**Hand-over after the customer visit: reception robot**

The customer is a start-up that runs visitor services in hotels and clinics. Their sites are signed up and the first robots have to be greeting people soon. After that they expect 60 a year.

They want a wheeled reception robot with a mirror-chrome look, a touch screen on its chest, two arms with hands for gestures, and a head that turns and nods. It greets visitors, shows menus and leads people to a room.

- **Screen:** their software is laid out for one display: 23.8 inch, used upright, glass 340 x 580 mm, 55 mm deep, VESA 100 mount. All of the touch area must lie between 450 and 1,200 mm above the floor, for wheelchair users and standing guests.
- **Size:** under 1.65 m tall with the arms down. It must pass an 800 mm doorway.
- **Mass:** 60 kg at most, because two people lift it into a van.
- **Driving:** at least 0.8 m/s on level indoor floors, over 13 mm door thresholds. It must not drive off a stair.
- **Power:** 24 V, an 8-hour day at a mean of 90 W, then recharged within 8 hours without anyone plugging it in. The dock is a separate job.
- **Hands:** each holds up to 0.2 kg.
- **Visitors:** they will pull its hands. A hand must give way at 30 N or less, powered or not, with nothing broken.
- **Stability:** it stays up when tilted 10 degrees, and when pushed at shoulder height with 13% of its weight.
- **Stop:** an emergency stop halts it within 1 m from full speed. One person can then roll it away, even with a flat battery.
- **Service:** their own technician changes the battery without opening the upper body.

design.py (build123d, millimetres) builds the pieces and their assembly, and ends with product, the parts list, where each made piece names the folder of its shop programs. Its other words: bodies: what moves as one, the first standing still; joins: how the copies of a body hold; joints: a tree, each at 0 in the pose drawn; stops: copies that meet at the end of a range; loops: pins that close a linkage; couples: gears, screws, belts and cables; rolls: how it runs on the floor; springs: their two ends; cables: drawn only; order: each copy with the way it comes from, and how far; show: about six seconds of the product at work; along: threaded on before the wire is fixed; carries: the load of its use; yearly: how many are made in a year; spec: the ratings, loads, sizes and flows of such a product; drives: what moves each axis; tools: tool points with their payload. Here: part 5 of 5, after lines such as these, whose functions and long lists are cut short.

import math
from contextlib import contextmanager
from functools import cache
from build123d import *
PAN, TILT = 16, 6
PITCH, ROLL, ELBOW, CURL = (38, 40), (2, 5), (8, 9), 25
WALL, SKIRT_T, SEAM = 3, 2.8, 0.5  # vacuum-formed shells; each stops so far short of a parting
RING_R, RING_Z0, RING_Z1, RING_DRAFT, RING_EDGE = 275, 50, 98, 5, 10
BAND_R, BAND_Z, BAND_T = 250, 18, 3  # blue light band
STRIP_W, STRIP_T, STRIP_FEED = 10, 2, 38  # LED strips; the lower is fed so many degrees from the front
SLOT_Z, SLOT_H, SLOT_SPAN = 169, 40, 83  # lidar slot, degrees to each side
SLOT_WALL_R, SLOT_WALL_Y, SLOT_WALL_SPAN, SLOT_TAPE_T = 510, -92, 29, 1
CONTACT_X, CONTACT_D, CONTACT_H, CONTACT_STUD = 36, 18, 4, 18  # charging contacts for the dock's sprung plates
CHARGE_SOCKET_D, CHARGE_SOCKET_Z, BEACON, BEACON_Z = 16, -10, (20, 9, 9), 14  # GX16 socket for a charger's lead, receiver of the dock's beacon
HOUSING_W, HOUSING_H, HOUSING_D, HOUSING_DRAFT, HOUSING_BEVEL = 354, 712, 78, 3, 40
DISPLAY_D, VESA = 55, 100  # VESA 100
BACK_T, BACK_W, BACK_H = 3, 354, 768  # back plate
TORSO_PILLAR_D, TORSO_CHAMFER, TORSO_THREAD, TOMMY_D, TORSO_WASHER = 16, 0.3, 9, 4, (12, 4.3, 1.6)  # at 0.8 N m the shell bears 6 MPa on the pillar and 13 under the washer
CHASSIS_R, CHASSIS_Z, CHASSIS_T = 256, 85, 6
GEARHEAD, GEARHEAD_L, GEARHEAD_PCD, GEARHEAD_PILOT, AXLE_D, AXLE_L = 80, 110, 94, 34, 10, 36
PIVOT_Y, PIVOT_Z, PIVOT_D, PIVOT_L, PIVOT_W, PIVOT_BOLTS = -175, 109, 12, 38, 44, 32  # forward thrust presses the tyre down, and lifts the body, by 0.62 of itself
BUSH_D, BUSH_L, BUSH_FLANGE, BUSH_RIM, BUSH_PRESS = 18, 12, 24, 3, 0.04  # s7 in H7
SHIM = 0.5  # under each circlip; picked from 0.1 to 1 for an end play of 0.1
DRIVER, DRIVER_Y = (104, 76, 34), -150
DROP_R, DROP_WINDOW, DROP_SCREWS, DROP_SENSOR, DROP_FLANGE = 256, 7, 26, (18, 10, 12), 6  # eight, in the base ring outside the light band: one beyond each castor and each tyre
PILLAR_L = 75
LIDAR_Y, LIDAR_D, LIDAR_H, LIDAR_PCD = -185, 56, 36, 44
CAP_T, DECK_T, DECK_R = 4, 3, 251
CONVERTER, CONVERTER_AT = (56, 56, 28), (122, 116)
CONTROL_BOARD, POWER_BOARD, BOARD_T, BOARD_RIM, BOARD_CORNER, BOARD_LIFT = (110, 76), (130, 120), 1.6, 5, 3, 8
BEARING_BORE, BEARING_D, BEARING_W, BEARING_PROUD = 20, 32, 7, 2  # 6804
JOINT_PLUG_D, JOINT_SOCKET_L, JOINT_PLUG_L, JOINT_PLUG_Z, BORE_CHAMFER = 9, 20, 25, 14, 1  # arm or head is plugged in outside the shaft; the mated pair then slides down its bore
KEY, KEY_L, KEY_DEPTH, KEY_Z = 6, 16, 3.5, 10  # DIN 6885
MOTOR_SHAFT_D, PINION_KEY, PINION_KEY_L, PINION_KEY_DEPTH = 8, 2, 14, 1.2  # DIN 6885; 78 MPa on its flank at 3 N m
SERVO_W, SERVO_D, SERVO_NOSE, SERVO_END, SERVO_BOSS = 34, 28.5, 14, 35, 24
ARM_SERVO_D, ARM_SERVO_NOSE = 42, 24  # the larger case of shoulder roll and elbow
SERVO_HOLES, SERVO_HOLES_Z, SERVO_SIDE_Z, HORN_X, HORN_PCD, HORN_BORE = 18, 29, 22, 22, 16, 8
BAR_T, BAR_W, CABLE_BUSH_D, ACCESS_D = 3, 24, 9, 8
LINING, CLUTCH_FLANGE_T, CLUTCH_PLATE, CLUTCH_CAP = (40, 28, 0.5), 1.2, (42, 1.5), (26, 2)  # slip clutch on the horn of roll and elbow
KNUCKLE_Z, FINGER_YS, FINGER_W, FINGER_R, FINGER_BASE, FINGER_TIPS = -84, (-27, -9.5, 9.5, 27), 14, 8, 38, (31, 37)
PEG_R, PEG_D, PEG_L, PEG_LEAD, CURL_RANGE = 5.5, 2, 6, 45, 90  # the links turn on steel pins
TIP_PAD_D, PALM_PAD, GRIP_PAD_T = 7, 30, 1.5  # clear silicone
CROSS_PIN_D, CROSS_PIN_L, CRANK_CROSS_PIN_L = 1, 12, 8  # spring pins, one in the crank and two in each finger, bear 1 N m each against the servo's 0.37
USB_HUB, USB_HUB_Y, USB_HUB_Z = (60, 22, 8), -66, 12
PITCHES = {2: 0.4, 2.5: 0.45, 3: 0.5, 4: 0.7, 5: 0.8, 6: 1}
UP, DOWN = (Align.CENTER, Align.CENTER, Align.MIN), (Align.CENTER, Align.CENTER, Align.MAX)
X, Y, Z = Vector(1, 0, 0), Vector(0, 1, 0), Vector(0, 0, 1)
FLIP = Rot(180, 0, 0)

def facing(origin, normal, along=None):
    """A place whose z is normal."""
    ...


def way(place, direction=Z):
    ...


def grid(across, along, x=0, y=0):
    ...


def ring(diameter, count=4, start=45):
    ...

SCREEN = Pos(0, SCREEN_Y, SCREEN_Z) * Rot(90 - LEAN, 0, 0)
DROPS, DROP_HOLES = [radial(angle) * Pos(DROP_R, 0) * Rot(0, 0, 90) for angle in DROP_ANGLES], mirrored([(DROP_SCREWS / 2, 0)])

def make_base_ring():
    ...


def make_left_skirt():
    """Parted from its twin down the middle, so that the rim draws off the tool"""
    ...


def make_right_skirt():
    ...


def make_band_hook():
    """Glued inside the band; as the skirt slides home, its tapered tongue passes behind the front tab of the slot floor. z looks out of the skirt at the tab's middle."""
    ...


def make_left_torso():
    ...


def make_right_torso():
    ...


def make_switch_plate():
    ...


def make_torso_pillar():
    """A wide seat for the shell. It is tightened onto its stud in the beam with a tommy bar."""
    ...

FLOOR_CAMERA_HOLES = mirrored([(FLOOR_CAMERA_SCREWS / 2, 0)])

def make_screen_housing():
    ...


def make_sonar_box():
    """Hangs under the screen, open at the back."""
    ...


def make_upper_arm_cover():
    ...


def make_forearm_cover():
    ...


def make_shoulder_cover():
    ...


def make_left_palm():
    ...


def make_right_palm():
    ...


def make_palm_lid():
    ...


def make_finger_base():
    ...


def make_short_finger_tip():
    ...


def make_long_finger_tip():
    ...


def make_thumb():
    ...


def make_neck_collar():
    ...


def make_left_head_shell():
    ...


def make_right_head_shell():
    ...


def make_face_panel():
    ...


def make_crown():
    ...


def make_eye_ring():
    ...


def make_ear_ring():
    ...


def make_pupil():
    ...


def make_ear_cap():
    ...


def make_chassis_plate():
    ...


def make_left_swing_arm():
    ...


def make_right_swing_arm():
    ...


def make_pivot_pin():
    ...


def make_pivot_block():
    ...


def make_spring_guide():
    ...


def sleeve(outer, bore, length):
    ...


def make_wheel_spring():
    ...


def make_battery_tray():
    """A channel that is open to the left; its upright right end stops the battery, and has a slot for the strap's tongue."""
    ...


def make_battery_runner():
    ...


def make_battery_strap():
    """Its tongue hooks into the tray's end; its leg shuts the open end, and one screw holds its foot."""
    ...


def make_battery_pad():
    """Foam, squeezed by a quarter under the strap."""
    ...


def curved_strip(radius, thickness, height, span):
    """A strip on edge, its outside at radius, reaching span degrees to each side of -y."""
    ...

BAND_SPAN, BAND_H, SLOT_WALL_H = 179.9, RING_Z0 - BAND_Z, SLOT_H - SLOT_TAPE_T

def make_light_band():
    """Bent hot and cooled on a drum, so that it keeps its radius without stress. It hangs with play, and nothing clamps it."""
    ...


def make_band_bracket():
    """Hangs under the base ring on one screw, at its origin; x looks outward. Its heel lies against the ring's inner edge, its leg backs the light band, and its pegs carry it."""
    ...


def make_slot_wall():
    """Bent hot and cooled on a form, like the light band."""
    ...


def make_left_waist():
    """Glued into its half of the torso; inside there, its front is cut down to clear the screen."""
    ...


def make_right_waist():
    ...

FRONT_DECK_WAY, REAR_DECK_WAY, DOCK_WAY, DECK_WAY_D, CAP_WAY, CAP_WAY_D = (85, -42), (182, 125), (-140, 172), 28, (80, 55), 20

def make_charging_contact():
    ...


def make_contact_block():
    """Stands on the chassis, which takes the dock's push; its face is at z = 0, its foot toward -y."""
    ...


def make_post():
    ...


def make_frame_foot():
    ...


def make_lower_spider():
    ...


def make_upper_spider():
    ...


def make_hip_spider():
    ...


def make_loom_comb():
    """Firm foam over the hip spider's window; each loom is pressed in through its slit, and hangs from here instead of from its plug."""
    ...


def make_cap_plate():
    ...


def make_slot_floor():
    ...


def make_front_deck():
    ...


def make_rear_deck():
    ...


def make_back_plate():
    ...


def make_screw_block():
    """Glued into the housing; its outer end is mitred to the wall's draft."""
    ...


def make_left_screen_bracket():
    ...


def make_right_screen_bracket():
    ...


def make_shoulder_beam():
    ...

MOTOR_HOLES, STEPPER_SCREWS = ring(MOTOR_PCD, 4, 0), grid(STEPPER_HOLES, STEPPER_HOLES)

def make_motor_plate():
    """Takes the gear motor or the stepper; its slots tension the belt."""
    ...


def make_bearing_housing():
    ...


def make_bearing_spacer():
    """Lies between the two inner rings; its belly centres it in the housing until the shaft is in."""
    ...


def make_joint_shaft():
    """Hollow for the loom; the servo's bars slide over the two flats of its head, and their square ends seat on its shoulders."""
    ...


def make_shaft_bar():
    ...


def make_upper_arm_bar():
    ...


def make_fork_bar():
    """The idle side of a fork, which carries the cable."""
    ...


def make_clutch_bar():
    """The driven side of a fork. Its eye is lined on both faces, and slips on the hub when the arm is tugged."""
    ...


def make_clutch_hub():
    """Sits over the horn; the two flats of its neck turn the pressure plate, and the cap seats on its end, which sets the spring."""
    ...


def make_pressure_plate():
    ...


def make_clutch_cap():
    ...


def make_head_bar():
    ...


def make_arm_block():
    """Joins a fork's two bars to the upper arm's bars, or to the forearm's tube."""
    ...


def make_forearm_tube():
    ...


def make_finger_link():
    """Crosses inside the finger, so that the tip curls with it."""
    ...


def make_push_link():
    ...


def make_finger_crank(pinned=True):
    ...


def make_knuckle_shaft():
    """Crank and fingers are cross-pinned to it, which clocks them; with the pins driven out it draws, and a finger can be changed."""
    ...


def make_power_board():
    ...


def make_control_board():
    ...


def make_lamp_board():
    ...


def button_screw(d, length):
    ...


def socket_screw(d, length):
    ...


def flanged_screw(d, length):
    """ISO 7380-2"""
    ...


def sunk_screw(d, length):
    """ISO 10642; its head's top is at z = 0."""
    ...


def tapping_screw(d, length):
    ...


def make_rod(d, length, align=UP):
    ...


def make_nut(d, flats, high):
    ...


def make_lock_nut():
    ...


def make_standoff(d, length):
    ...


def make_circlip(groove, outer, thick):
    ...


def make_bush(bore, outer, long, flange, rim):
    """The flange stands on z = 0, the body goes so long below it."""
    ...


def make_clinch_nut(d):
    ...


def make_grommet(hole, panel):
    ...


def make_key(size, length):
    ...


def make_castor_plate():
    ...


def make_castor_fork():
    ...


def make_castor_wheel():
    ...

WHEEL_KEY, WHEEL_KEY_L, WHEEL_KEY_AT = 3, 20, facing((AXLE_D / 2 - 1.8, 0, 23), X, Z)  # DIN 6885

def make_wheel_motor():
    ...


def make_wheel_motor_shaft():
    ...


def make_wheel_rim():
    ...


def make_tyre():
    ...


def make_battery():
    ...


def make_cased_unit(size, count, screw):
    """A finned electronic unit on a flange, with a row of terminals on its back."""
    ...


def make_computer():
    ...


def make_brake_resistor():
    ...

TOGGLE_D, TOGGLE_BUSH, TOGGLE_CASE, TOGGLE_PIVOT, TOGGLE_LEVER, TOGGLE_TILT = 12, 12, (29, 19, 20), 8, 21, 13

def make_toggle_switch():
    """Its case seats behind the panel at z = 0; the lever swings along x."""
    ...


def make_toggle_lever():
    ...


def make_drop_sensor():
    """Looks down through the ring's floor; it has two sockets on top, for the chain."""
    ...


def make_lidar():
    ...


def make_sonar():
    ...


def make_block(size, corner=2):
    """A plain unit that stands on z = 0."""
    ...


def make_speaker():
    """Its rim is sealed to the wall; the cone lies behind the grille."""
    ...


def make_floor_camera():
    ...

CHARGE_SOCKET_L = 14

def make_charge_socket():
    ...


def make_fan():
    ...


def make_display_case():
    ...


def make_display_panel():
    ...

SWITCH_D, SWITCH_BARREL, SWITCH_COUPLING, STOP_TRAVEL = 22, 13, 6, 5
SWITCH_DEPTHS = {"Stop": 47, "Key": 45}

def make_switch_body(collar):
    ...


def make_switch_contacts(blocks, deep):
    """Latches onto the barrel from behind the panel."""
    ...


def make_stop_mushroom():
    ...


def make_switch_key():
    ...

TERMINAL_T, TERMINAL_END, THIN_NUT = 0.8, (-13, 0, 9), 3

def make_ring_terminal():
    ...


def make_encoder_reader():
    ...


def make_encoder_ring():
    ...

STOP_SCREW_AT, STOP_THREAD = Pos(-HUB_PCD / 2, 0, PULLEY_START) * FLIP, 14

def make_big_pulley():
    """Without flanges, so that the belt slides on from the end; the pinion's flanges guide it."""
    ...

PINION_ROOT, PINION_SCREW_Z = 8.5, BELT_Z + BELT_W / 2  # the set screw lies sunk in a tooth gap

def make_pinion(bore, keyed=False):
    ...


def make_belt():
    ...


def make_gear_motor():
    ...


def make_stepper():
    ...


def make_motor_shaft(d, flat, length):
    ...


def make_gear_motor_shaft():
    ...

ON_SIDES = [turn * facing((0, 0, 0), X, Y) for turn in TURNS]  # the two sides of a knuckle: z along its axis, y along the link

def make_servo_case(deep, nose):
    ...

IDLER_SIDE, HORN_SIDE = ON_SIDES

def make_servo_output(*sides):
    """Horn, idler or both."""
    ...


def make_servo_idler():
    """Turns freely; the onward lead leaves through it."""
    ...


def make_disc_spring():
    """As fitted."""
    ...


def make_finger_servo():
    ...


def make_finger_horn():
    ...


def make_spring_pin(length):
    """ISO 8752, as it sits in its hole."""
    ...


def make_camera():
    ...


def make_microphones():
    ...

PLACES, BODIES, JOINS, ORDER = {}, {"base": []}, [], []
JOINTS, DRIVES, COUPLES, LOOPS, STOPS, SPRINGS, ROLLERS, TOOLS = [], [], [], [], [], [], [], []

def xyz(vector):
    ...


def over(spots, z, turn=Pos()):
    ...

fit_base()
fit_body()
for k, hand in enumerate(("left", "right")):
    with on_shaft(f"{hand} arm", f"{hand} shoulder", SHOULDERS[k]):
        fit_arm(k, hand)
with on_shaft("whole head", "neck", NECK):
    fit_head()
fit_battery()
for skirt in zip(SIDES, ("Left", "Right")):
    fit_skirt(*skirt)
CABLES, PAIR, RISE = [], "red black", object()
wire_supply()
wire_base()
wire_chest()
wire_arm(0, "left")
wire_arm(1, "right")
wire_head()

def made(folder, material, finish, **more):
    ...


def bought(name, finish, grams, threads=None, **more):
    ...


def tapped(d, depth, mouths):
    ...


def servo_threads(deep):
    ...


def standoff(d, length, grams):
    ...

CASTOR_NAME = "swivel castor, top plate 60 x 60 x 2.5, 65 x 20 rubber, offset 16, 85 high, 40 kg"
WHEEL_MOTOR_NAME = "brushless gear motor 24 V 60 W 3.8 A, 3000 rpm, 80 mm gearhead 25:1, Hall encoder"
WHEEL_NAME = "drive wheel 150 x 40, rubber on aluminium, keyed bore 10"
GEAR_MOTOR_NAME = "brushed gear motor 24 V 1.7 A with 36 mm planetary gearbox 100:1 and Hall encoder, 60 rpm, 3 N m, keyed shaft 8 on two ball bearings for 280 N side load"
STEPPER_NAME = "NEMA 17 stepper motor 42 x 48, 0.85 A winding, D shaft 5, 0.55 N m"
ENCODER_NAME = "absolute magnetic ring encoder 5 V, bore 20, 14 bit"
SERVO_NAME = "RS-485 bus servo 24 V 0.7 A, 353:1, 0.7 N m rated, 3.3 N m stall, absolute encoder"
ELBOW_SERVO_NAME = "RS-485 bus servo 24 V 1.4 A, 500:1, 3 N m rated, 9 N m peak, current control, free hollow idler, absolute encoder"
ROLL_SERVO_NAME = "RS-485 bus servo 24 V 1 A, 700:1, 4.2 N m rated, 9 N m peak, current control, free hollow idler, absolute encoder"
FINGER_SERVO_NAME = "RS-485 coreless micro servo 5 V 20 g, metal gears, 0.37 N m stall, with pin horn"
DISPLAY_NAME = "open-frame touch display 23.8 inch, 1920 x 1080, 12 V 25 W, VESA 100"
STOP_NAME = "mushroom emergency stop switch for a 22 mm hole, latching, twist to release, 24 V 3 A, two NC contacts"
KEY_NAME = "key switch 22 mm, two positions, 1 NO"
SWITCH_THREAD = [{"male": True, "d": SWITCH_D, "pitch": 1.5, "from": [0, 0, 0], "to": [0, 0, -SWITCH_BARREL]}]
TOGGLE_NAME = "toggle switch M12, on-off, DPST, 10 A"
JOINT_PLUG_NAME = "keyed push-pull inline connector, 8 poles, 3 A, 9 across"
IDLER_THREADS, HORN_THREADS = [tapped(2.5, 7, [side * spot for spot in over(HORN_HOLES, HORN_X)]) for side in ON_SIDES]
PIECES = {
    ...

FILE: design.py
    "Charging contact": made("charging_contact", "brass C360", "nickel", threads=[{"male": True, "d": 6, "pitch": 1, "from": [0, 0, -3], "to": [0, 0, -CONTACT_STUD]}]),
    "Contact block": made("contact_block", "PA12", "black plastic"),
    "Switch plate": made("switch_plate", "aluminium 5052-H32", "aluminium"),
    "Screen housing": made("screen_housing", "ABS", "chrome"),
    "Sonar box": made("sonar_box", "PA12", "chrome"),
    "Screw block": made("screw_block", "ABS", "grey plastic"),
    "Back plate": made("back_plate", "aluminium 5052-H32", "aluminium"),
    "Left screen bracket": made("left_screen_bracket", "mild steel S235", "black paint"),
    "Right screen bracket": made("right_screen_bracket", "mild steel S235", "black paint"),
    "Left torso": made("left_torso", "ABS", "chrome"),
    "Right torso": made("right_torso", "ABS", "chrome"),
    "Left waist": made("left_waist", "ABS", "chrome"),
    "Right waist": made("right_waist", "ABS", "chrome"),
    "Shaft bar": made("shaft_bar", "aluminium 5052-H32", "aluminium"),

    "Fork bar": made("fork_bar", "aluminium 5052-H32", "aluminium"),
    "Upper arm bar": made("upper_arm_bar", "aluminium 5052-H32", "aluminium"),
    "Arm block": made("arm_block", "aluminium 6061-T6", "aluminium"),
    "Forearm tube": made("forearm_tube", "aluminium 6061-T6", "aluminium"),
    "Shoulder cover": made("shoulder_cover", "PA12", "chrome"),
    "Upper arm cover": made("upper_arm_cover", "PA12", "chrome"),
    "Forearm cover": made("forearm_cover", "PA12", "chrome"),
    "Left palm": made("left_palm", "PA12", "chrome"),
    "Right palm": made("right_palm", "PA12", "chrome"),
    "Palm lid": made("palm_lid", "PA12", "chrome"),
    "Finger base": made("finger_base", "PA12", "chrome"),
    "Short finger tip": made("short_finger_tip", "PA12", "chrome"),
    "Long finger tip": made("long_finger_tip", "PA12", "chrome"),
    "Thumb": made("thumb", "PA12", "chrome"),
    "Finger link": made("finger_link", "stainless steel 304", "stainless steel"),
    "Push link": made("push_link", "stainless steel 304", "stainless steel"),
    "Finger crank": made("finger_crank", "stainless steel 304", "stainless steel"),
    "Neck collar": made("neck_collar", "PA12", "chrome"),
    "Head bar": made("head_bar", "aluminium 5052-H32", "aluminium"),
    "Left head shell": made("left_head_shell", "PA12", "chrome"),
    "Right head shell": made("right_head_shell", "PA12", "chrome"),
    "Face panel": made("face_panel", "PA12", "#0c0c14 paint"),
    "Crown": made("crown", "PA12", "chrome"),
    "Eye ring": made("eye_ring", "acrylic", "#5a48ff plastic"),
    "Ear ring": made("ear_ring", "acrylic", "#bfeaff plastic"),
    "Pupil": made("pupil", "PA12", "#141060 paint"),
    "Ear cap": made("ear_cap", "PA12", "#16344e paint"),
    "Lamp board": made("lamp_board", "FR4", "white plastic"),
    "Battery runner": made("battery_runner", "ABS", "black plastic"),
    "Torso pillar": made("torso_pillar", "aluminium 6061-T6", "aluminium"),
    "Clutch hub": made("clutch_hub", "stainless steel 303", "stainless steel"),
    "Clutch bar": made("clutch_bar", "aluminium 5052-H32", "aluminium"),
    "Pressure plate": made("pressure_plate", "stainless steel 304", "stainless steel"),
    "Clutch cap": made("clutch_cap", "stainless steel 304", "stainless steel"),
    "Knuckle shaft": made("knuckle_shaft", "stainless steel 303", "stainless steel"),
    "Band bracket": made("band_bracket", "PA12", "white plastic"),
    "Castor plate": bought(CASTOR_NAME, "zinc steel", 96),
    "Castor fork": bought(CASTOR_NAME, "zinc steel", 112),
    "Castor wheel": bought(CASTOR_NAME, "grey rubber", 58, material="rubber"),
    "Wheel motor": bought(WHEEL_MOTOR_NAME, "dark grey paint", 1750, tapped(5, 12, over(ring(GEARHEAD_PCD), 0))),
    "Wheel motor shaft": bought(WHEEL_MOTOR_NAME, "steel", 50, tapped(4, 12, [Pos(0, 0, AXLE_L)])),
    "Wheel key": bought("parallel key DIN 6885 A 3 x 3 x 20", "steel", 1.4),
    "Wheel rim": bought(WHEEL_NAME, "aluminium", 380),
    "Tyre": bought(WHEEL_NAME, "black rubber", 270, material="rubber"),
    "Wheel washer": bought("large washer 4.3 x 16 x 1", "zinc steel", 1.5),
    "Pivot bush": bought("flanged sintered bush 12 x 18 x 12, flange 24 x 3", "bronze", 15, material="sintered bronze"),
    "Pivot shim": bought("shim ring 12 x 18 x 0.5, steel, DIN 988", "steel", 0.6),
    "Pivot circlip": bought("shaft circlip DIN 471 12 x 1", "blackened steel", 0.5, material="spring steel"),
    "Battery": bought("lithium-ion battery pack 25.2 V 35 Ah, 30 A, with protection board, thermistor and RS-485 gauge", "blue plastic", 4400),
    "Wheel driver": bought("two-channel brushless motor driver 24 V, 2 x 10 A, RS-485, enable input, with a relay that switches the motors to a brake resistor at loss of supply", "black paint", 320),
    "Brake resistor": bought("aluminium-clad resistor 2.2 ohm 25 W", "aluminium", 14),
    "Release switch": bought(TOGGLE_NAME, "black plastic", 23, [{"male": True, "d": TOGGLE_D, "pitch": 1, "from": [0, 0, 0], "to": [0, 0, TOGGLE_BUSH]}]),
    "Release lever": bought(TOGGLE_NAME, "chrome", 5.5),
    "Release nut": bought("panel nut M12 x 1", "nickel", 1.2, [{"male": False, "d": TOGGLE_D, "pitch": 1, "from": [0, 0, 0], "to": [0, 0, 2.5]}]),
    "Drop sensor": bought("infrared drop sensor 5 V, 20 to 100 mm, addressable", "black plastic", 4, tapped(3, DROP_FLANGE, over(DROP_HOLES, 0, FLIP))),
    "Floor camera": bought("USB depth camera 5 V 2 W, 87 x 58 degrees, 30 frames a second", "black plastic", 75, tapped(3, 7, over(FLOOR_CAMERA_HOLES, 0, FLIP))),
    "Beacon receiver": bought("infrared docking receiver 5 V", "black plastic", 3),
    "Charge socket": bought("GX16 panel socket, 2 poles, 10 A", "nickel", 12, [{"male": True, "d": CHARGE_SOCKET_D, "pitch": 1, "from": [0, 0, 0], "to": [0, 0, -CHARGE_SOCKET_L]}]),
    "Socket nut": bought("panel nut M16 x 1", "nickel", 2.5, [{"male": False, "d": CHARGE_SOCKET_D, "pitch": 1, "from": [0, 0, 0], "to": [0, 0, 3]}]),
    "Joint socket": bought(JOINT_PLUG_NAME, "black plastic", 2),
    "Joint plug": bought(JOINT_PLUG_NAME, "black plastic", 2.5),
    "USB hub": bought("USB 2.0 hub module 5 V, seven ports on keyed 1.25 mm sockets", "black plastic", 9),
    "Floor light strip": bought("LED strip 24 V 5 W, blue, 10 x 1550", "#c8c0ff plastic", 35),
    "Slot light strip": bought("LED strip 24 V 1.5 W, blue, 10 x 450", "#5a48ff plastic", 10),
    "Slot wall tape": bought("double-sided acrylic foam tape 3 x 1, 515 long", "clear", 1.5, material="foam"),
    "Ring spacer": bought("aluminium spacer 4.3 x 8 x 32", "aluminium", 3.1),
    "Display spacer": bought("aluminium spacer 4.3 x 8 x 20", "aluminium", 1.9),
    "Long pillar": standoff(4, PILLAR_L, 23),
    "Short pillar": standoff(4, SLOT_H, 12),
    "Board standoff": standoff(3, BOARD_LIFT, 1.6),
    "Grommet": bought("open rubber grommet, hole 28, panel 3, bore 22", "black rubber", 2.5, material="rubber"),
    "Large cable bush": bought("nylon shoulder bush 16 x 20 x 4, flange 24", "white plastic", 1, material="nylon"),
    "Cable bush": bought("nylon shoulder bush 8 x 9 x 3, flange 11", "white plastic", 0.1, material="nylon"),
    "Clinch nut M5": {"bought": "CLINCH M5"},
    "Clinch nut M6": {"bought": "CLINCH M6"},
    "Antenna": bought("self-adhesive film antenna 2.4 and 5 GHz, 53 x 14", "black plastic", 1),
    "Lidar": bought("scanning lidar 5 V 2 W, 12 m", "black plastic", 110, tapped(3, 7, over(ring(LIDAR_PCD, 3, 90), 0, FLIP))),
    "Sonar": bought("ultrasonic range sensor 5 V, 40 kHz, 2 cm to 4 m", "dark grey plastic", 9),
    "Computer": bought("fanless computer 12 V 18 W, eight cores, 8 GB, wireless, inertial unit", "black paint", 520),
    "Amplifier": bought("audio amplifier 12 V 10 W", "black paint", 70),
    "Converter": bought("DC-DC converter 24 V to 12 V 6 A", "aluminium", 140),
    "Loudspeaker": bought("loudspeaker in a closed box 52 x 70 x 28, 8 ohm, 5 W, with adhesive gasket", "black plastic", 75),
    "Fan": bought("axial fan 50 x 50 x 10, 12 V 1 W, 18 m3/h", "black plastic", 20),
    "Bearing outer ring": {"bought": "BEARING 6804"},
    "Bearing inner ring": {"bought": "BEARING 6804"},
    "Encoder reader": bought(ENCODER_NAME, "black plastic", 14),
    "Encoder ring": bought(ENCODER_NAME, "steel", 22),
    "Pulley key": bought("parallel key DIN 6885 A 6 x 6 x 16", "steel", 4),
    "Shaft shim": bought("shim ring 20 x 28 x 0.5, steel, DIN 988", "steel", 1.2),
    "Shaft circlip": bought("shaft circlip DIN 471 20 x 1.2", "blackened steel", 1.3, material="spring steel"),
    "Big pulley": bought("timing pulley HTD 5M, 42 teeth, 15 mm belt, no flanges, bore 20 with keyway, one M4 hole in its face", "aluminium", 145, tapped(4, STOP_THREAD, [STOP_SCREW_AT])),
    "Pinion key": bought("parallel key DIN 6885 A 2 x 2 x 14", "steel", 0.4),
    "Shoulder pinion": bought("timing pulley HTD 5M, 14 teeth, 15 mm belt, steel, bore 8 with keyway, no hub", "steel", 36, tapped(3, 4.5, [facing((PINION_ROOT, 0, PINION_SCREW_Z), X)])),
    "Neck pinion": bought("timing pulley HTD 5M, 14 teeth, 15 mm belt, bore 5, no hub", "aluminium", 14, tapped(3, 6, [facing((PINION_ROOT, 0, PINION_SCREW_Z), X)])),
    "Belt": bought("timing belt HTD 5M, 15 wide, 275 long, 55 teeth", "black rubber", 16, material="rubber"),
    "Shoulder motor": bought(GEAR_MOTOR_NAME, "steel", 409, tapped(3, 7, over(MOTOR_HOLES, 0))),
    "Shoulder motor shaft": bought(GEAR_MOTOR_NAME, "steel", 11),
    "Neck motor": bought(STEPPER_NAME, "black paint", 385, tapped(3, 4.5, over(STEPPER_SCREWS, 0))),
    "Neck motor shaft": bought(STEPPER_NAME, "steel", 5),
    "Ring terminal": bought("right-angle ring terminal M6, 2.5 mm2", "tin", 1.5, material="copper"),
    "Thin nut": {"bought": "ISO4035 M6"},
    "Contact nut": {"bought": "ISO7040 M6"},
    "Display case": bought(DISPLAY_NAME, "#101016 plastic", 2800, tapped(4, 9, over(grid(VESA, VESA), -DISPLAY_D, FLIP))),
    "Display panel": bought(DISPLAY_NAME, "#1b3478 plastic", 1170),
    "Stop switch": bought(STOP_NAME, "yellow plastic", 14, SWITCH_THREAD),
    "Stop switch contacts": bought(STOP_NAME, "grey plastic", 28),
    "Stop switch knob": bought(STOP_NAME, "red plastic", 14),
    "Key switch": bought(KEY_NAME, "black plastic", 12, SWITCH_THREAD),
    "Key switch contacts": bought(KEY_NAME, "grey plastic", 20),
    "Key switch knob": bought(KEY_NAME, "nickel", 24),
    "Switch nut": bought("panel nut M22 x 1.5", "black plastic", 3, [{"male": False, "d": SWITCH_D, "pitch": 1.5, "from": [0, 0, 0], "to": [0, 0, 5]}]),
    "Roll servo": bought(ROLL_SERVO_NAME, "black paint", 195, servo_threads(ARM_SERVO_D)),
    "Roll servo output": bought(ROLL_SERVO_NAME, "aluminium", 15, HORN_THREADS),
    "Roll servo idler": bought(ROLL_SERVO_NAME, "aluminium", 10, IDLER_THREADS),
    "Elbow servo": bought(ELBOW_SERVO_NAME, "black paint", 195, servo_threads(ARM_SERVO_D)),
    "Elbow servo output": bought(ELBOW_SERVO_NAME, "aluminium", 15, HORN_THREADS),
    "Elbow servo idler": bought(ELBOW_SERVO_NAME, "aluminium", 10, IDLER_THREADS),
    "Clutch lining": bought("friction washer 28 x 40 x 0.5, resin-bonded fibre, friction 0.25 on steel", "brown plastic", 0.5, material="phenolic laminate"),
    "Disc spring": bought("disc spring DIN 2093 series C 40, free height 2.3, pressed to 1.8, 760 N", "blackened steel", 7.3, material="spring steel"),
    "Joint servo": bought(SERVO_NAME, "black paint", 85, servo_threads(SERVO_D)),
    "Joint servo output": bought(SERVO_NAME, "aluminium", 25, IDLER_THREADS + HORN_THREADS),
    "Finger servo": bought(FINGER_SERVO_NAME, "black plastic", 19),
    "Finger servo horn": bought(FINGER_SERVO_NAME, "aluminium", 1),
    "Finger cross pin": bought("slotted spring pin ISO 8752 1 x 12, 0.7 kN", "blackened steel", 0.05, material="spring steel"),
    "Crank cross pin": bought("slotted spring pin ISO 8752 1 x 8, 0.7 kN", "blackened steel", 0.03, material="spring steel"),
    "Finger pin": {"bought": "ISO2338 2x14"},
    "Crank pin": {"bought": "ISO2338 2x4"},
    "Link pin": {"bought": "ISO2338 2x6"},
    "Tip pad": bought("self-adhesive silicone bumper 7 x 1.5", "clear", 0.07, material="silicone"),
    "Palm pad": bought("self-adhesive silicone pad 30 x 30 x 1.5", "clear", 1.5, material="silicone"),
    "Sunk screw M4x12": {"bought": "ISO10642 M4x12"},
    "Flanged screw M4x8": bought("flanged button head screw ISO 7380-2 M4 x 8", "stainless steel", 1.4, [{"male": True, "d": 4, "pitch": PITCHES[4], "from": [0, 0, 0], "to": [0, 0, -8]}]),
    "Torso washer": bought("heavy washer DIN 7349 M4, 12 x 1.6", "stainless steel", 1.2),
    "Camera": bought("USB camera module 5 V, 1920 x 1080", "black plastic", 12),
    "Microphones": bought("USB array of six microphones 5 V", "black plastic", 14),
    "Set screw M3x5": {"bought": "ISO4026 M3x5"},
    "Set screw M4x8": {"bought": "ISO4026 M4x8"},
    "Set screw M4x12": {"bought": "ISO4026 M4x12"},
    "Screw M2.5x8": {"bought": "ISO7380 M2.5x8"},
    "Screw M2.5x14": {"bought": "ISO7380 M2.5x14"},
    "Screw M3x6": {"bought": "ISO7380 M3x6"},
    "Screw M3x8": {"bought": "ISO7380 M3x8"},
    "Screw M3x10": {"bought": "ISO7380 M3x10"},
    "Screw M3x12": {"bought": "ISO7380 M3x12"},
    "Screw M3x14": {"bought": "ISO7380 M3x14"},
    "Screw M4x8": {"bought": "ISO7380 M4x8"},
    "Screw M4x10": {"bought": "ISO7380 M4x10"},
    "Screw M4x12": {"bought": "ISO4762 M4x12"},
    "Screw M4x30": {"bought": "ISO4762 M4x30"},
    "Screw M4x40": {"bought": "ISO4762 M4x40"},
    "Screw M5x8": {"bought": "ISO7380 M5x8"},
    "Screw M5x16": {"bought": "ISO4762 M5x16"},
    "Screw M6x8": {"bought": "ISO7380 M6x8"},
    "Screw M6x12": {"bought": "ISO7380 M6x12"},
    "Screw M6x16": {"bought": "ISO4762 M6x16"},
    "Screw 2.2x6.5": {"bought": "TAPPING 2.2x6.5"},
    "Screw 2.2x9.5": {"bought": "TAPPING 2.2x9.5"},
    "Screw 2.9x9.5": {"bought": "TAPPING 2.9x9.5"},
    "Screw 2.9x13": {"bought": "TAPPING 2.9x13"},
    "Screw 3.5x13": {"bought": "TAPPING 3.5x13"},
}


def copies(name, shape):
    return [place * shape for place in PLACES[name]]


if __name__ == "__main__":
    assembly = Compound(children=[
        *copies("Chassis plate", make_chassis_plate()),  # Chassis plate
        *copies("Left swing arm", make_left_swing_arm()),  # Left swing arm
        *copies("Right swing arm", make_right_swing_arm()),  # Right swing arm
        *copies("Pivot pin", make_pivot_pin()),  # Pivot pin
        *copies("Pivot block", make_pivot_block()),  # Pivot block
        *copies("Spring guide", make_spring_guide()),  # Spring guide
        *copies("Wheel spring", make_wheel_spring()),  # Wheel spring
        *copies("Battery tray", make_battery_tray()),  # Battery tray
        *copies("Battery strap", make_battery_strap()),  # Battery strap
        *copies("Battery pad", make_battery_pad()),  # Battery pad
        *copies("Frame foot", make_frame_foot()),  # Frame foot
        *copies("Post", make_post()),  # Post
        *copies("Lower spider", make_lower_spider()),  # Lower spider
        *copies("Upper spider", make_upper_spider()),  # Upper spider
        *copies("Hip spider", make_hip_spider()),  # Hip spider
        *copies("Loom comb", make_loom_comb()),  # Loom comb
        *copies("Cap plate", make_cap_plate()),  # Cap plate
        *copies("Base ring", make_base_ring()),  # Base ring
        *copies("Light band", make_light_band()),  # Light band
        *copies("Band bracket", make_band_bracket()),  # Band bracket
        *copies("Slot floor", make_slot_floor()),  # Slot floor
        *copies("Slot wall", make_slot_wall()),  # Slot wall
        *copies("Front deck", make_front_deck()),  # Front deck
        *copies("Rear deck", make_rear_deck()),  # Rear deck
        *copies("Power board", make_power_board()),  # Power board
        *copies("Control board", make_control_board()),  # Control board
        *copies("Shoulder beam", make_shoulder_beam()),  # Shoulder beam
        *copies("Bearing housing", make_bearing_housing()),  # Bearing housing
        *copies("Bearing spacer", make_bearing_spacer()),  # Bearing spacer
        *copies("Joint shaft", make_joint_shaft()),  # Joint shaft
        *copies("Motor plate", make_motor_plate()),  # Motor plate
        *copies("Left skirt", make_left_skirt()),  # Left skirt
        *copies("Right skirt", make_right_skirt()),  # Right skirt
        *copies("Band hook", make_band_hook()),  # Band hook
        *copies("Charging contact", make_charging_contact()),  # Charging contact
        *copies("Contact block", make_contact_block()),  # Contact block
        *copies("Switch plate", make_switch_plate()),  # Switch plate
        *copies("Screen housing", make_screen_housing()),  # Screen housing
        *copies("Sonar box", make_sonar_box()),  # Sonar box
        *copies("Screw block", make_screw_block()),  # Screw block
        *copies("Back plate", make_back_plate()),  # Back plate
        *copies("Left screen bracket", make_left_screen_bracket()),  # Left screen bracket
        *copies("Right screen bracket", make_right_screen_bracket()),  # Right screen bracket
        *copies("Left torso", make_left_torso()),  # Left torso
        *copies("Right torso", make_right_torso()),  # Right torso
        *copies("Left waist", make_left_waist()),  # Left waist
        *copies("Right waist", make_right_waist()),  # Right waist
        *copies("Shaft bar", make_shaft_bar()),  # Shaft bar
        *copies("Fork bar", make_fork_bar()),  # Fork bar
        *copies("Upper arm bar", make_upper_arm_bar()),  # Upper arm bar
        *copies("Arm block", make_arm_block()),  # Arm block
        *copies("Forearm tube", make_forearm_tube()),  # Forearm tube
        *copies("Shoulder cover", make_shoulder_cover()),  # Shoulder cover
        *copies("Upper arm cover", make_upper_arm_cover()),  # Upper arm cover
        *copies("Forearm cover", make_forearm_cover()),  # Forearm cover
        *copies("Left palm", make_left_palm()),  # Left palm
        *copies("Right palm", make_right_palm()),  # Right palm
        *copies("Palm lid", make_palm_lid()),  # Palm lid
        *copies("Finger base", make_finger_base()),  # Finger base
        *copies("Short finger tip", make_short_finger_tip()),  # Short finger tip
        *copies("Long finger tip", make_long_finger_tip()),  # Long finger tip
        *copies("Thumb", make_thumb()),  # Thumb
        *copies("Finger link", make_finger_link()),  # Finger link
        *copies("Push link", make_push_link()),  # Push link
        *copies("Finger crank", make_finger_crank()),  # Finger crank
        *copies("Neck collar", make_neck_collar()),  # Neck collar
        *copies("Head bar", make_head_bar()),  # Head bar
        *copies("Left head shell", make_left_head_shell()),  # Left head shell
        *copies("Right head shell", make_right_head_shell()),  # Right head shell
        *copies("Face panel", make_face_panel()),  # Face panel
        *copies("Crown", make_crown()),  # Crown
        *copies("Eye ring", make_eye_ring()),  # Eye ring
        *copies("Ear ring", make_ear_ring()),  # Ear ring
        *copies("Pupil", make_pupil()),  # Pupil
        *copies("Ear cap", make_ear_cap()),  # Ear cap
        *copies("Lamp board", make_lamp_board()),  # Lamp board
        *copies("Battery runner", make_battery_runner()),  # Battery runner
        *copies("Torso pillar", make_torso_pillar()),  # Torso pillar
        *copies("Clutch hub", make_clutch_hub()),  # Clutch hub
        *copies("Clutch bar", make_clutch_bar()),  # Clutch bar
        *copies("Pressure plate", make_pressure_plate()),  # Pressure plate
        *copies("Clutch cap", make_clutch_cap()),  # Clutch cap
        *copies("Knuckle shaft", make_knuckle_shaft()),  # Knuckle shaft
        *copies("Castor plate", make_castor_plate()),  # Castor plate
        *copies("Castor fork", make_castor_fork()),  # Castor fork
        *copies("Castor wheel", make_castor_wheel()),  # Castor wheel
        *copies("Wheel motor", make_wheel_motor()),  # Wheel motor
        *copies("Wheel motor shaft", make_wheel_motor_shaft()),  # Wheel motor shaft
        *copies("Wheel key", make_key(WHEEL_KEY, WHEEL_KEY_L)),  # Wheel key
        *copies("Wheel rim", make_wheel_rim()),  # Wheel rim
        *copies("Tyre", make_tyre()),  # Tyre
        *copies("Wheel washer", sleeve(16, 4.3, 1)),  # Wheel washer
        *copies("Pivot bush", make_bush(PIVOT_D, BUSH_D + BUSH_PRESS, BUSH_L - BUSH_RIM, BUSH_FLANGE, BUSH_RIM)),  # Pivot bush
        *copies("Pivot shim", sleeve(18, PIVOT_D, SHIM)),  # Pivot shim
        *copies("Pivot circlip", make_circlip(11.5, 15.5, 1)),  # Pivot circlip
        *copies("Battery", make_battery()),  # Battery
        *copies("Wheel driver", make_cased_unit(DRIVER, 4, 4)),  # Wheel driver
        *copies("Brake resistor", make_brake_resistor()),  # Brake resistor
        *copies("Release switch", make_toggle_switch()),  # Release switch
        *copies("Release lever", make_toggle_lever()),  # Release lever
        *copies("Release nut", make_nut(TOGGLE_D, 14, 2.5)),  # Release nut
        *copies("Drop sensor", make_drop_sensor()),  # Drop sensor
        *copies("Floor camera", make_floor_camera()),  # Floor camera
        *copies("Beacon receiver", make_block(BEACON, 1)),  # Beacon receiver
        *copies("Charge socket", make_charge_socket()),  # Charge socket
        *copies("Socket nut", make_nut(CHARGE_SOCKET_D, 19, 3)),  # Socket nut
        *copies("Joint socket", make_rod(JOINT_PLUG_D, JOINT_SOCKET_L, DOWN)),  # Joint socket
        *copies("Joint plug", make_rod(JOINT_PLUG_D, JOINT_PLUG_L)),  # Joint plug
        *copies("USB hub", make_block(USB_HUB)),  # USB hub
        *copies("Floor light strip", curved_strip(BAND_R + STRIP_T, STRIP_T, STRIP_W, BAND_SPAN - 2)),  # Floor light strip
        *copies("Slot light strip", curved_strip(SLOT_WALL_R + STRIP_T, STRIP_T, STRIP_W, SLOT_WALL_SPAN - 4)),  # Slot light strip
        *copies("Slot wall tape", curved_strip(SLOT_WALL_R, BAND_T, SLOT_TAPE_T, SLOT_WALL_SPAN)),  # Slot wall tape
        *copies("Ring spacer", sleeve(8, 4.3, CHASSIS_Z - RING_Z0 - WALL)),  # Ring spacer
        *copies("Display spacer", sleeve(8, 4.3, HOUSING_D - BACK_T - DISPLAY_D)),  # Display spacer
        *copies("Long pillar", make_standoff(4, PILLAR_L)),  # Long pillar
        *copies("Short pillar", make_standoff(4, SLOT_H)),  # Short pillar
        *copies("Board standoff", make_standoff(3, BOARD_LIFT)),  # Board standoff
        *copies("Grommet", make_grommet(DECK_WAY_D, DECK_T)),  # Grommet
        *copies("Large cable bush", make_bush(16, CAP_WAY_D - 0.1, CAP_T, 24, 1.5)),  # Large cable bush
        *copies("Cable bush", make_bush(HORN_BORE, CABLE_BUSH_D - 0.05, BAR_T, 11, 0.5)),  # Cable bush
        *copies("Clinch nut M5", make_clinch_nut(5)),  # Clinch nut M5
        *copies("Clinch nut M6", make_clinch_nut(6)),  # Clinch nut M6
        *copies("Antenna", curved_strip(SLOT_WALL_R - BAND_T, 0.5, 14, 3)),  # Antenna
        *copies("Lidar", make_lidar()),  # Lidar
        *copies("Sonar", make_sonar()),  # Sonar
        *copies("Computer", make_computer()),  # Computer
        *copies("Amplifier", make_cased_unit(CONVERTER, 2, 3)),  # Amplifier
        *copies("Converter", make_cased_unit(CONVERTER, 2, 3)),  # Converter
        *copies("Loudspeaker", make_speaker()),  # Loudspeaker
        *copies("Fan", make_fan()),  # Fan
        *copies("Bearing outer ring", sleeve(BEARING_D, 24.3, BEARING_W)),  # Bearing outer ring
        *copies("Bearing inner ring", sleeve(23.8, BEARING_BORE, BEARING_W)),  # Bearing inner ring
        *copies("Encoder reader", make_encoder_reader()),  # Encoder reader
        *copies("Encoder ring", make_encoder_ring()),  # Encoder ring
        *copies("Pulley key", make_key(KEY, KEY_L)),  # Pulley key
        *copies("Shaft shim", sleeve(28, BEARING_BORE, SHIM)),  # Shaft shim
        *copies("Shaft circlip", make_circlip(19, 24.2, 1.2)),  # Shaft circlip
        *copies("Big pulley", make_big_pulley()),  # Big pulley
        *copies("Pinion key", make_key(PINION_KEY, PINION_KEY_L)),  # Pinion key
        *copies("Shoulder pinion", make_pinion(MOTOR_SHAFT_D, True)),  # Shoulder pinion
        *copies("Neck pinion", make_pinion(5)),  # Neck pinion
        *copies("Belt", make_belt()),  # Belt
        *copies("Shoulder motor", make_gear_motor()),  # Shoulder motor
        *copies("Shoulder motor shaft", make_gear_motor_shaft()),  # Shoulder motor shaft
        *copies("Neck motor", make_stepper()),  # Neck motor
        *copies("Neck motor shaft", make_motor_shaft(5, 4.5, 24)),  # Neck motor shaft
        *copies("Ring terminal", make_ring_terminal()),  # Ring terminal
        *copies("Thin nut", make_nut(6, 10, THIN_NUT)),  # Thin nut
        *copies("Contact nut", make_lock_nut()),  # Contact nut
        *copies("Display case", make_display_case()),  # Display case
        *copies("Display panel", make_display_panel()),  # Display panel
        *copies("Stop switch", make_switch_body(11)),  # Stop switch
        *copies("Stop switch contacts", make_switch_contacts(2, SWITCH_DEPTHS["Stop"])),  # Stop switch contacts
        *copies("Stop switch knob", make_stop_mushroom()),  # Stop switch knob
        *copies("Key switch", make_switch_body(9)),  # Key switch
        *copies("Key switch contacts", make_switch_contacts(1, SWITCH_DEPTHS["Key"])),  # Key switch contacts
        *copies("Key switch knob", make_switch_key()),  # Key switch knob
        *copies("Switch nut", make_nut(SWITCH_D, 27, 5)),  # Switch nut
        *copies("Roll servo", make_servo_case(ARM_SERVO_D, ARM_SERVO_NOSE)),  # Roll servo
        *copies("Roll servo output", make_servo_output(HORN_SIDE)),  # Roll servo output
        *copies("Roll servo idler", make_servo_idler()),  # Roll servo idler
        *copies("Elbow servo", make_servo_case(ARM_SERVO_D, ARM_SERVO_NOSE)),  # Elbow servo
        *copies("Elbow servo output", make_servo_output(HORN_SIDE)),  # Elbow servo output
        *copies("Elbow servo idler", make_servo_idler()),  # Elbow servo idler
        *copies("Clutch lining", sleeve(*LINING)),  # Clutch lining
        *copies("Disc spring", make_disc_spring()),  # Disc spring
        *copies("Joint servo", make_servo_case(SERVO_D, SERVO_NOSE)),  # Joint servo
        *copies("Joint servo output", make_servo_output(*ON_SIDES)),  # Joint servo output
        *copies("Finger servo", make_finger_servo()),  # Finger servo
        *copies("Finger servo horn", make_finger_horn()),  # Finger servo horn
        *copies("Finger cross pin", make_spring_pin(CROSS_PIN_L)),  # Finger cross pin
        *copies("Crank cross pin", make_spring_pin(CRANK_CROSS_PIN_L)),  # Crank cross pin
        *copies("Finger pin", make_rod(2, FINGER_W)),  # Finger pin
        *copies("Crank pin", make_rod(2, 4)),  # Crank pin
        *copies("Link pin", make_rod(PEG_D, PEG_L)),  # Link pin
        *copies("Tip pad", make_rod(TIP_PAD_D, GRIP_PAD_T)),  # Tip pad
        *copies("Palm pad", make_block((PALM_PAD, PALM_PAD, GRIP_PAD_T), 4)),  # Palm pad
        *copies("Sunk screw M4x12", sunk_screw(4, 12)),  # Sunk screw M4x12
        *copies("Flanged screw M4x8", flanged_screw(4, 8)),  # Flanged screw M4x8
        *copies("Torso washer", sleeve(*TORSO_WASHER)),  # Torso washer
        *copies("Camera", make_camera()),  # Camera
        *copies("Microphones", make_microphones()),  # Microphones
        *copies("Set screw M3x5", make_rod(3, 5, DOWN)),  # Set screw M3x5
        *copies("Set screw M4x8", make_rod(4, 8, DOWN)),  # Set screw M4x8
        *copies("Set screw M4x12", make_rod(4, 12, DOWN)),  # Set screw M4x12
        *copies("Screw M2.5x8", button_screw(2.5, 8)),  # Screw M2.5x8
        *copies("Screw M2.5x14", button_screw(2.5, 14)),  # Screw M2.5x14
        *copies("Screw M3x6", button_screw(3, 6)),  # Screw M3x6

        *copies("Screw M3x8", button_screw(3, 8)),  # Screw M3x8
        *copies("Screw M3x10", button_screw(3, 10)),  # Screw M3x10
        *copies("Screw M3x12", button_screw(3, 12)),  # Screw M3x12
        *copies("Screw M3x14", button_screw(3, 14)),  # Screw M3x14
        *copies("Screw M4x8", button_screw(4, 8)),  # Screw M4x8
        *copies("Screw M4x10", button_screw(4, 10)),  # Screw M4x10
        *copies("Screw M4x12", socket_screw(4, 12)),  # Screw M4x12
        *copies("Screw M4x30", socket_screw(4, 30)),  # Screw M4x30
        *copies("Screw M4x40", socket_screw(4, 40)),  # Screw M4x40
        *copies("Screw M5x8", button_screw(5, 8)),  # Screw M5x8
        *copies("Screw M5x16", socket_screw(5, 16)),  # Screw M5x16
        *copies("Screw M6x8", button_screw(6, 8)),  # Screw M6x8
        *copies("Screw M6x12", button_screw(6, 12)),  # Screw M6x12
        *copies("Screw M6x16", socket_screw(6, 16)),  # Screw M6x16
        *copies("Screw 2.2x6.5", tapping_screw(2.2, 6.5)),  # Screw 2.2x6.5
        *copies("Screw 2.2x9.5", tapping_screw(2.2, 9.5)),  # Screw 2.2x9.5
        *copies("Screw 2.9x9.5", tapping_screw(2.9, 9.5)),  # Screw 2.9x9.5
        *copies("Screw 2.9x13", tapping_screw(2.9, 13)),  # Screw 2.9x13
        *copies("Screw 3.5x13", tapping_screw(3.5, 13)),  # Screw 3.5x13
    ])


def arm_pose(k, pitch, roll, elbow, curl):
    hand = ("left", "right")[k]
    return {f"{hand} shoulder pitch": pitch - PITCH[k], f"{hand} shoulder roll": roll - ROLL[k], f"{hand} elbow": elbow - ELBOW[k], f"{hand} grip": curl - CURL}


def pose(left, right, pan, tilt, **more):
    return {**arm_pose(0, *left), **arm_pose(1, *right), "head pan": pan - PAN, "head tilt": tilt - TILT, **more}


HANGING, WAVE = (0, 3, 10, CURL), (70, 21, 97, 0)
product = {
    "name": "Chrome reception robot with touch screen",
    "yearly": 60,
    "pieces": PIECES,
    "bodies": BODIES,
    "joins": JOINS,  # every machine screw and set screw in metal also gets medium threadlocker, which is not listed
    "joints": JOINTS,
    "stops": STOPS,
    "loops": LOOPS,
    "couples": COUPLES,
    "springs": SPRINGS,
    "drives": DRIVES,
    "tools": TOOLS,
    "rolls": {"along": [0, -1, 0], "wheels": ROLLERS},
    # Supply rails
    #   Battery     25.2 V 35 Ah pack, 30 A; fuses of 5, 15 and 10 A on the power board. Its gauge reports charge, current and temperature on bus 2 of the base's control board.
    #   Charge      8 A from the dock's two contacts or from a lead in the socket, each through an ideal diode, then one 10 A fuse. With screen and lamps asleep the robot takes 1.2 A,
    #               and 6.8 A put back a day's 29 Ah in 5 hours. The dock, with sprung plates and an infrared beacon, is a unit of its own.
    #               Each inlet has a bleeder of 2.2 kilohms, which holds it under 1 V while it is open, and its own input of the power board's controller.
    #   Main        24 V behind relay K1, which the key switch pulls in: the converter, 2.6 A; the base's control board with the light strips, 0.5 A; the chest board's standby, 0.7 A.
    #   Drives      24 V behind relays K2 and K3: wheel driver, 15 A at peak; arms and neck, 2 A in a gesture and 10 A at peak. Each servo bus has a 3 A fuse and cores of 0.34 mm2.
    #   12 V        converter, 6 A: computer with its USB units 2 A, display 2.1 A, amplifier 1 A, fan 0.1 A.
    #   5 V         on each control board, 3 A: its logic and sensors, and in the chest the finger servos, 2 x 0.9 A, and the head's hub with the lamps, 0.8 A.
    #   A day       61 W for computer, screen, lidar and lights, 8 W for boards and sensors, 13 W for arms, neck and speech, 8 W for driving: 90 W, which is 720 of the pack's 882 Wh in 8 hours.
    # Stop
    #   K2 and K3 hold themselves from the wheel rail through the first NC contacts of both buttons, in series, so releasing one starts nothing. The second ones, also in series, feed the start relay K4 and, through the brake release, the wheel driver's enable input.
    #   A start given on the screen closes K4, which charges both rails through 10 ohms before K2 and K3 pull in. The power board's controller reads both rails and the second contacts,
    #   refuses a start if a rail has stayed live, and drops the relays after 200 ms without a command, and while dock or charger is connected, until told to leave the dock.
    #   Without supply or enable the wheel driver switches the motors to the brake resistor. That drags 85 N at 0.94 m/s, and stops the robot within 0.6 m with all wheels down.
    #   The brake release in the rear seam opens the resistor's lead and the enable line: the robot then rolls freely, also with a flat battery, and cannot drive.
    #   Under 16 V on their rail a relay on the chest's board shorts the shoulder motors, and the arms sink at about 10 degrees a second. A diode keeps what the motors generate from its coil.
    #   The finger servos, 4 N at the tips, keep their 5 V.
    # Steps and low obstacles
    #   The floor camera sees the floor from the hem to 0.6 m ahead of the front castor, and 0.45 m to each side. A braked stop from 0.94 m/s, at 1.2 m/s2 after 0.1 s, takes 0.46 m.
    #   At any angle to an edge, and however the castors stand, one of the eight drop sensors is 38 mm or more beyond the leading wheel.
    #   Backward, and whenever the camera sees no floor, the speed is held to 0.1 m/s, which stops in 18 mm on the driver's ramp. Stairs are also barred on the lidar's map.
    #   A square threshold of 13 mm takes a push of 1.33 times a castor's load: 155 N at the front castor, 170 N at the side pair. At a friction of 0.5 the tyres give 195 N, the drives 213 at peak.
    #   Thresholds are taken forward, at 0.15 m/s or more; backward it climbs 4 mm.
    # Drivers and inputs
    #   Wheel motors and their Hall sensors: wheel driver, 5 mm cables; it is told on bus 3 of the base's control board, and ramps at 0.6 m/s2, or at 1.2 for an edge. Power board: bus 1 of that board.
    #   Shoulder gear motors and their Hall encoders: H-bridges motor 1 and 2 of the chest's control board, limited to 1.7 A, 3.5 mm cables.
    #   Neck stepper: stepper driver of that board, set to 0.85 A. Ring encoders of both shoulders and the neck: its sensor 1 to 3.
    #   Roll, elbow and finger servos: bus 1 (left) and 2 (right), five cores to the inline plug in the hollow shaft, and then from servo to servo through their hollow idlers.
    #   Roll and elbow may pull 0.8 N m more than the pose and its speed ask, 15 N in the crook, and back off when they reach that. After its clutch has slipped, a joint is zeroed again with the arm hanging straight.
    #   Tilt servo: bus 3, through the neck's plug; its torque limit is set to 1 N m, 15 N at the gap round the neck.
    #   Head: the same plug brings USB from the computer and the 5 V of bus 3 to the hub, whose ports take camera, microphones and the four eye and ear lamps.
    #   Sonars under the screen: sensor 4 and 5 of the chest's board. Skirt sonars: sensor 1, 2, 4 and 5 of the base's board; drop sensors in a chain on its sensor 3. Beacon receiver: power board.
    #   Light strips: motor 1 and 2 of the base's board, dimmed by its H-bridges.
    #   Lidar, floor camera, both control boards: USB from the computer. Display: one USB-C cable for video and touch. Antenna: coaxial lead. Loudspeakers: amplifier, in parallel.
    "cables": CABLES,
    "order": ORDER,
    "carries": [{"on": ["Display panel-1"], "newtons": 30, "way": xyz(way(SCREEN, -Z))}],  # a firm touch
    "show": [
        {"move": pose(HANGING, HANGING, 0, 0, roll=350), "seconds": 1.2},
        {"light": True, "move": pose(HANGING, WAVE, -24, -8), "seconds": 1.3},
        {"move": pose(HANGING, (70, 50, 75, 0), -24, -8), "seconds": 0.6},
        {"move": pose(HANGING, WAVE, -24, 14), "seconds": 0.6},
        {"move": pose((78, 47, 60, 0), (20, 5, 40, 80), 46, 0), "seconds": 1.3},
        {"move": pose(*zip(PITCH, ROLL, ELBOW, (CURL, CURL)), PAN, TILT, roll=0), "seconds": 1.3},
    ],
    "spec": {
        "size": [None, None, 1450],
        "grams": 54000,
        "volts": 24,
        "watts": 90,  # mean of a day's service
        "run_hours": 8,
        "mates": [["Back plate-1", "VESA 100"]],
    },
}
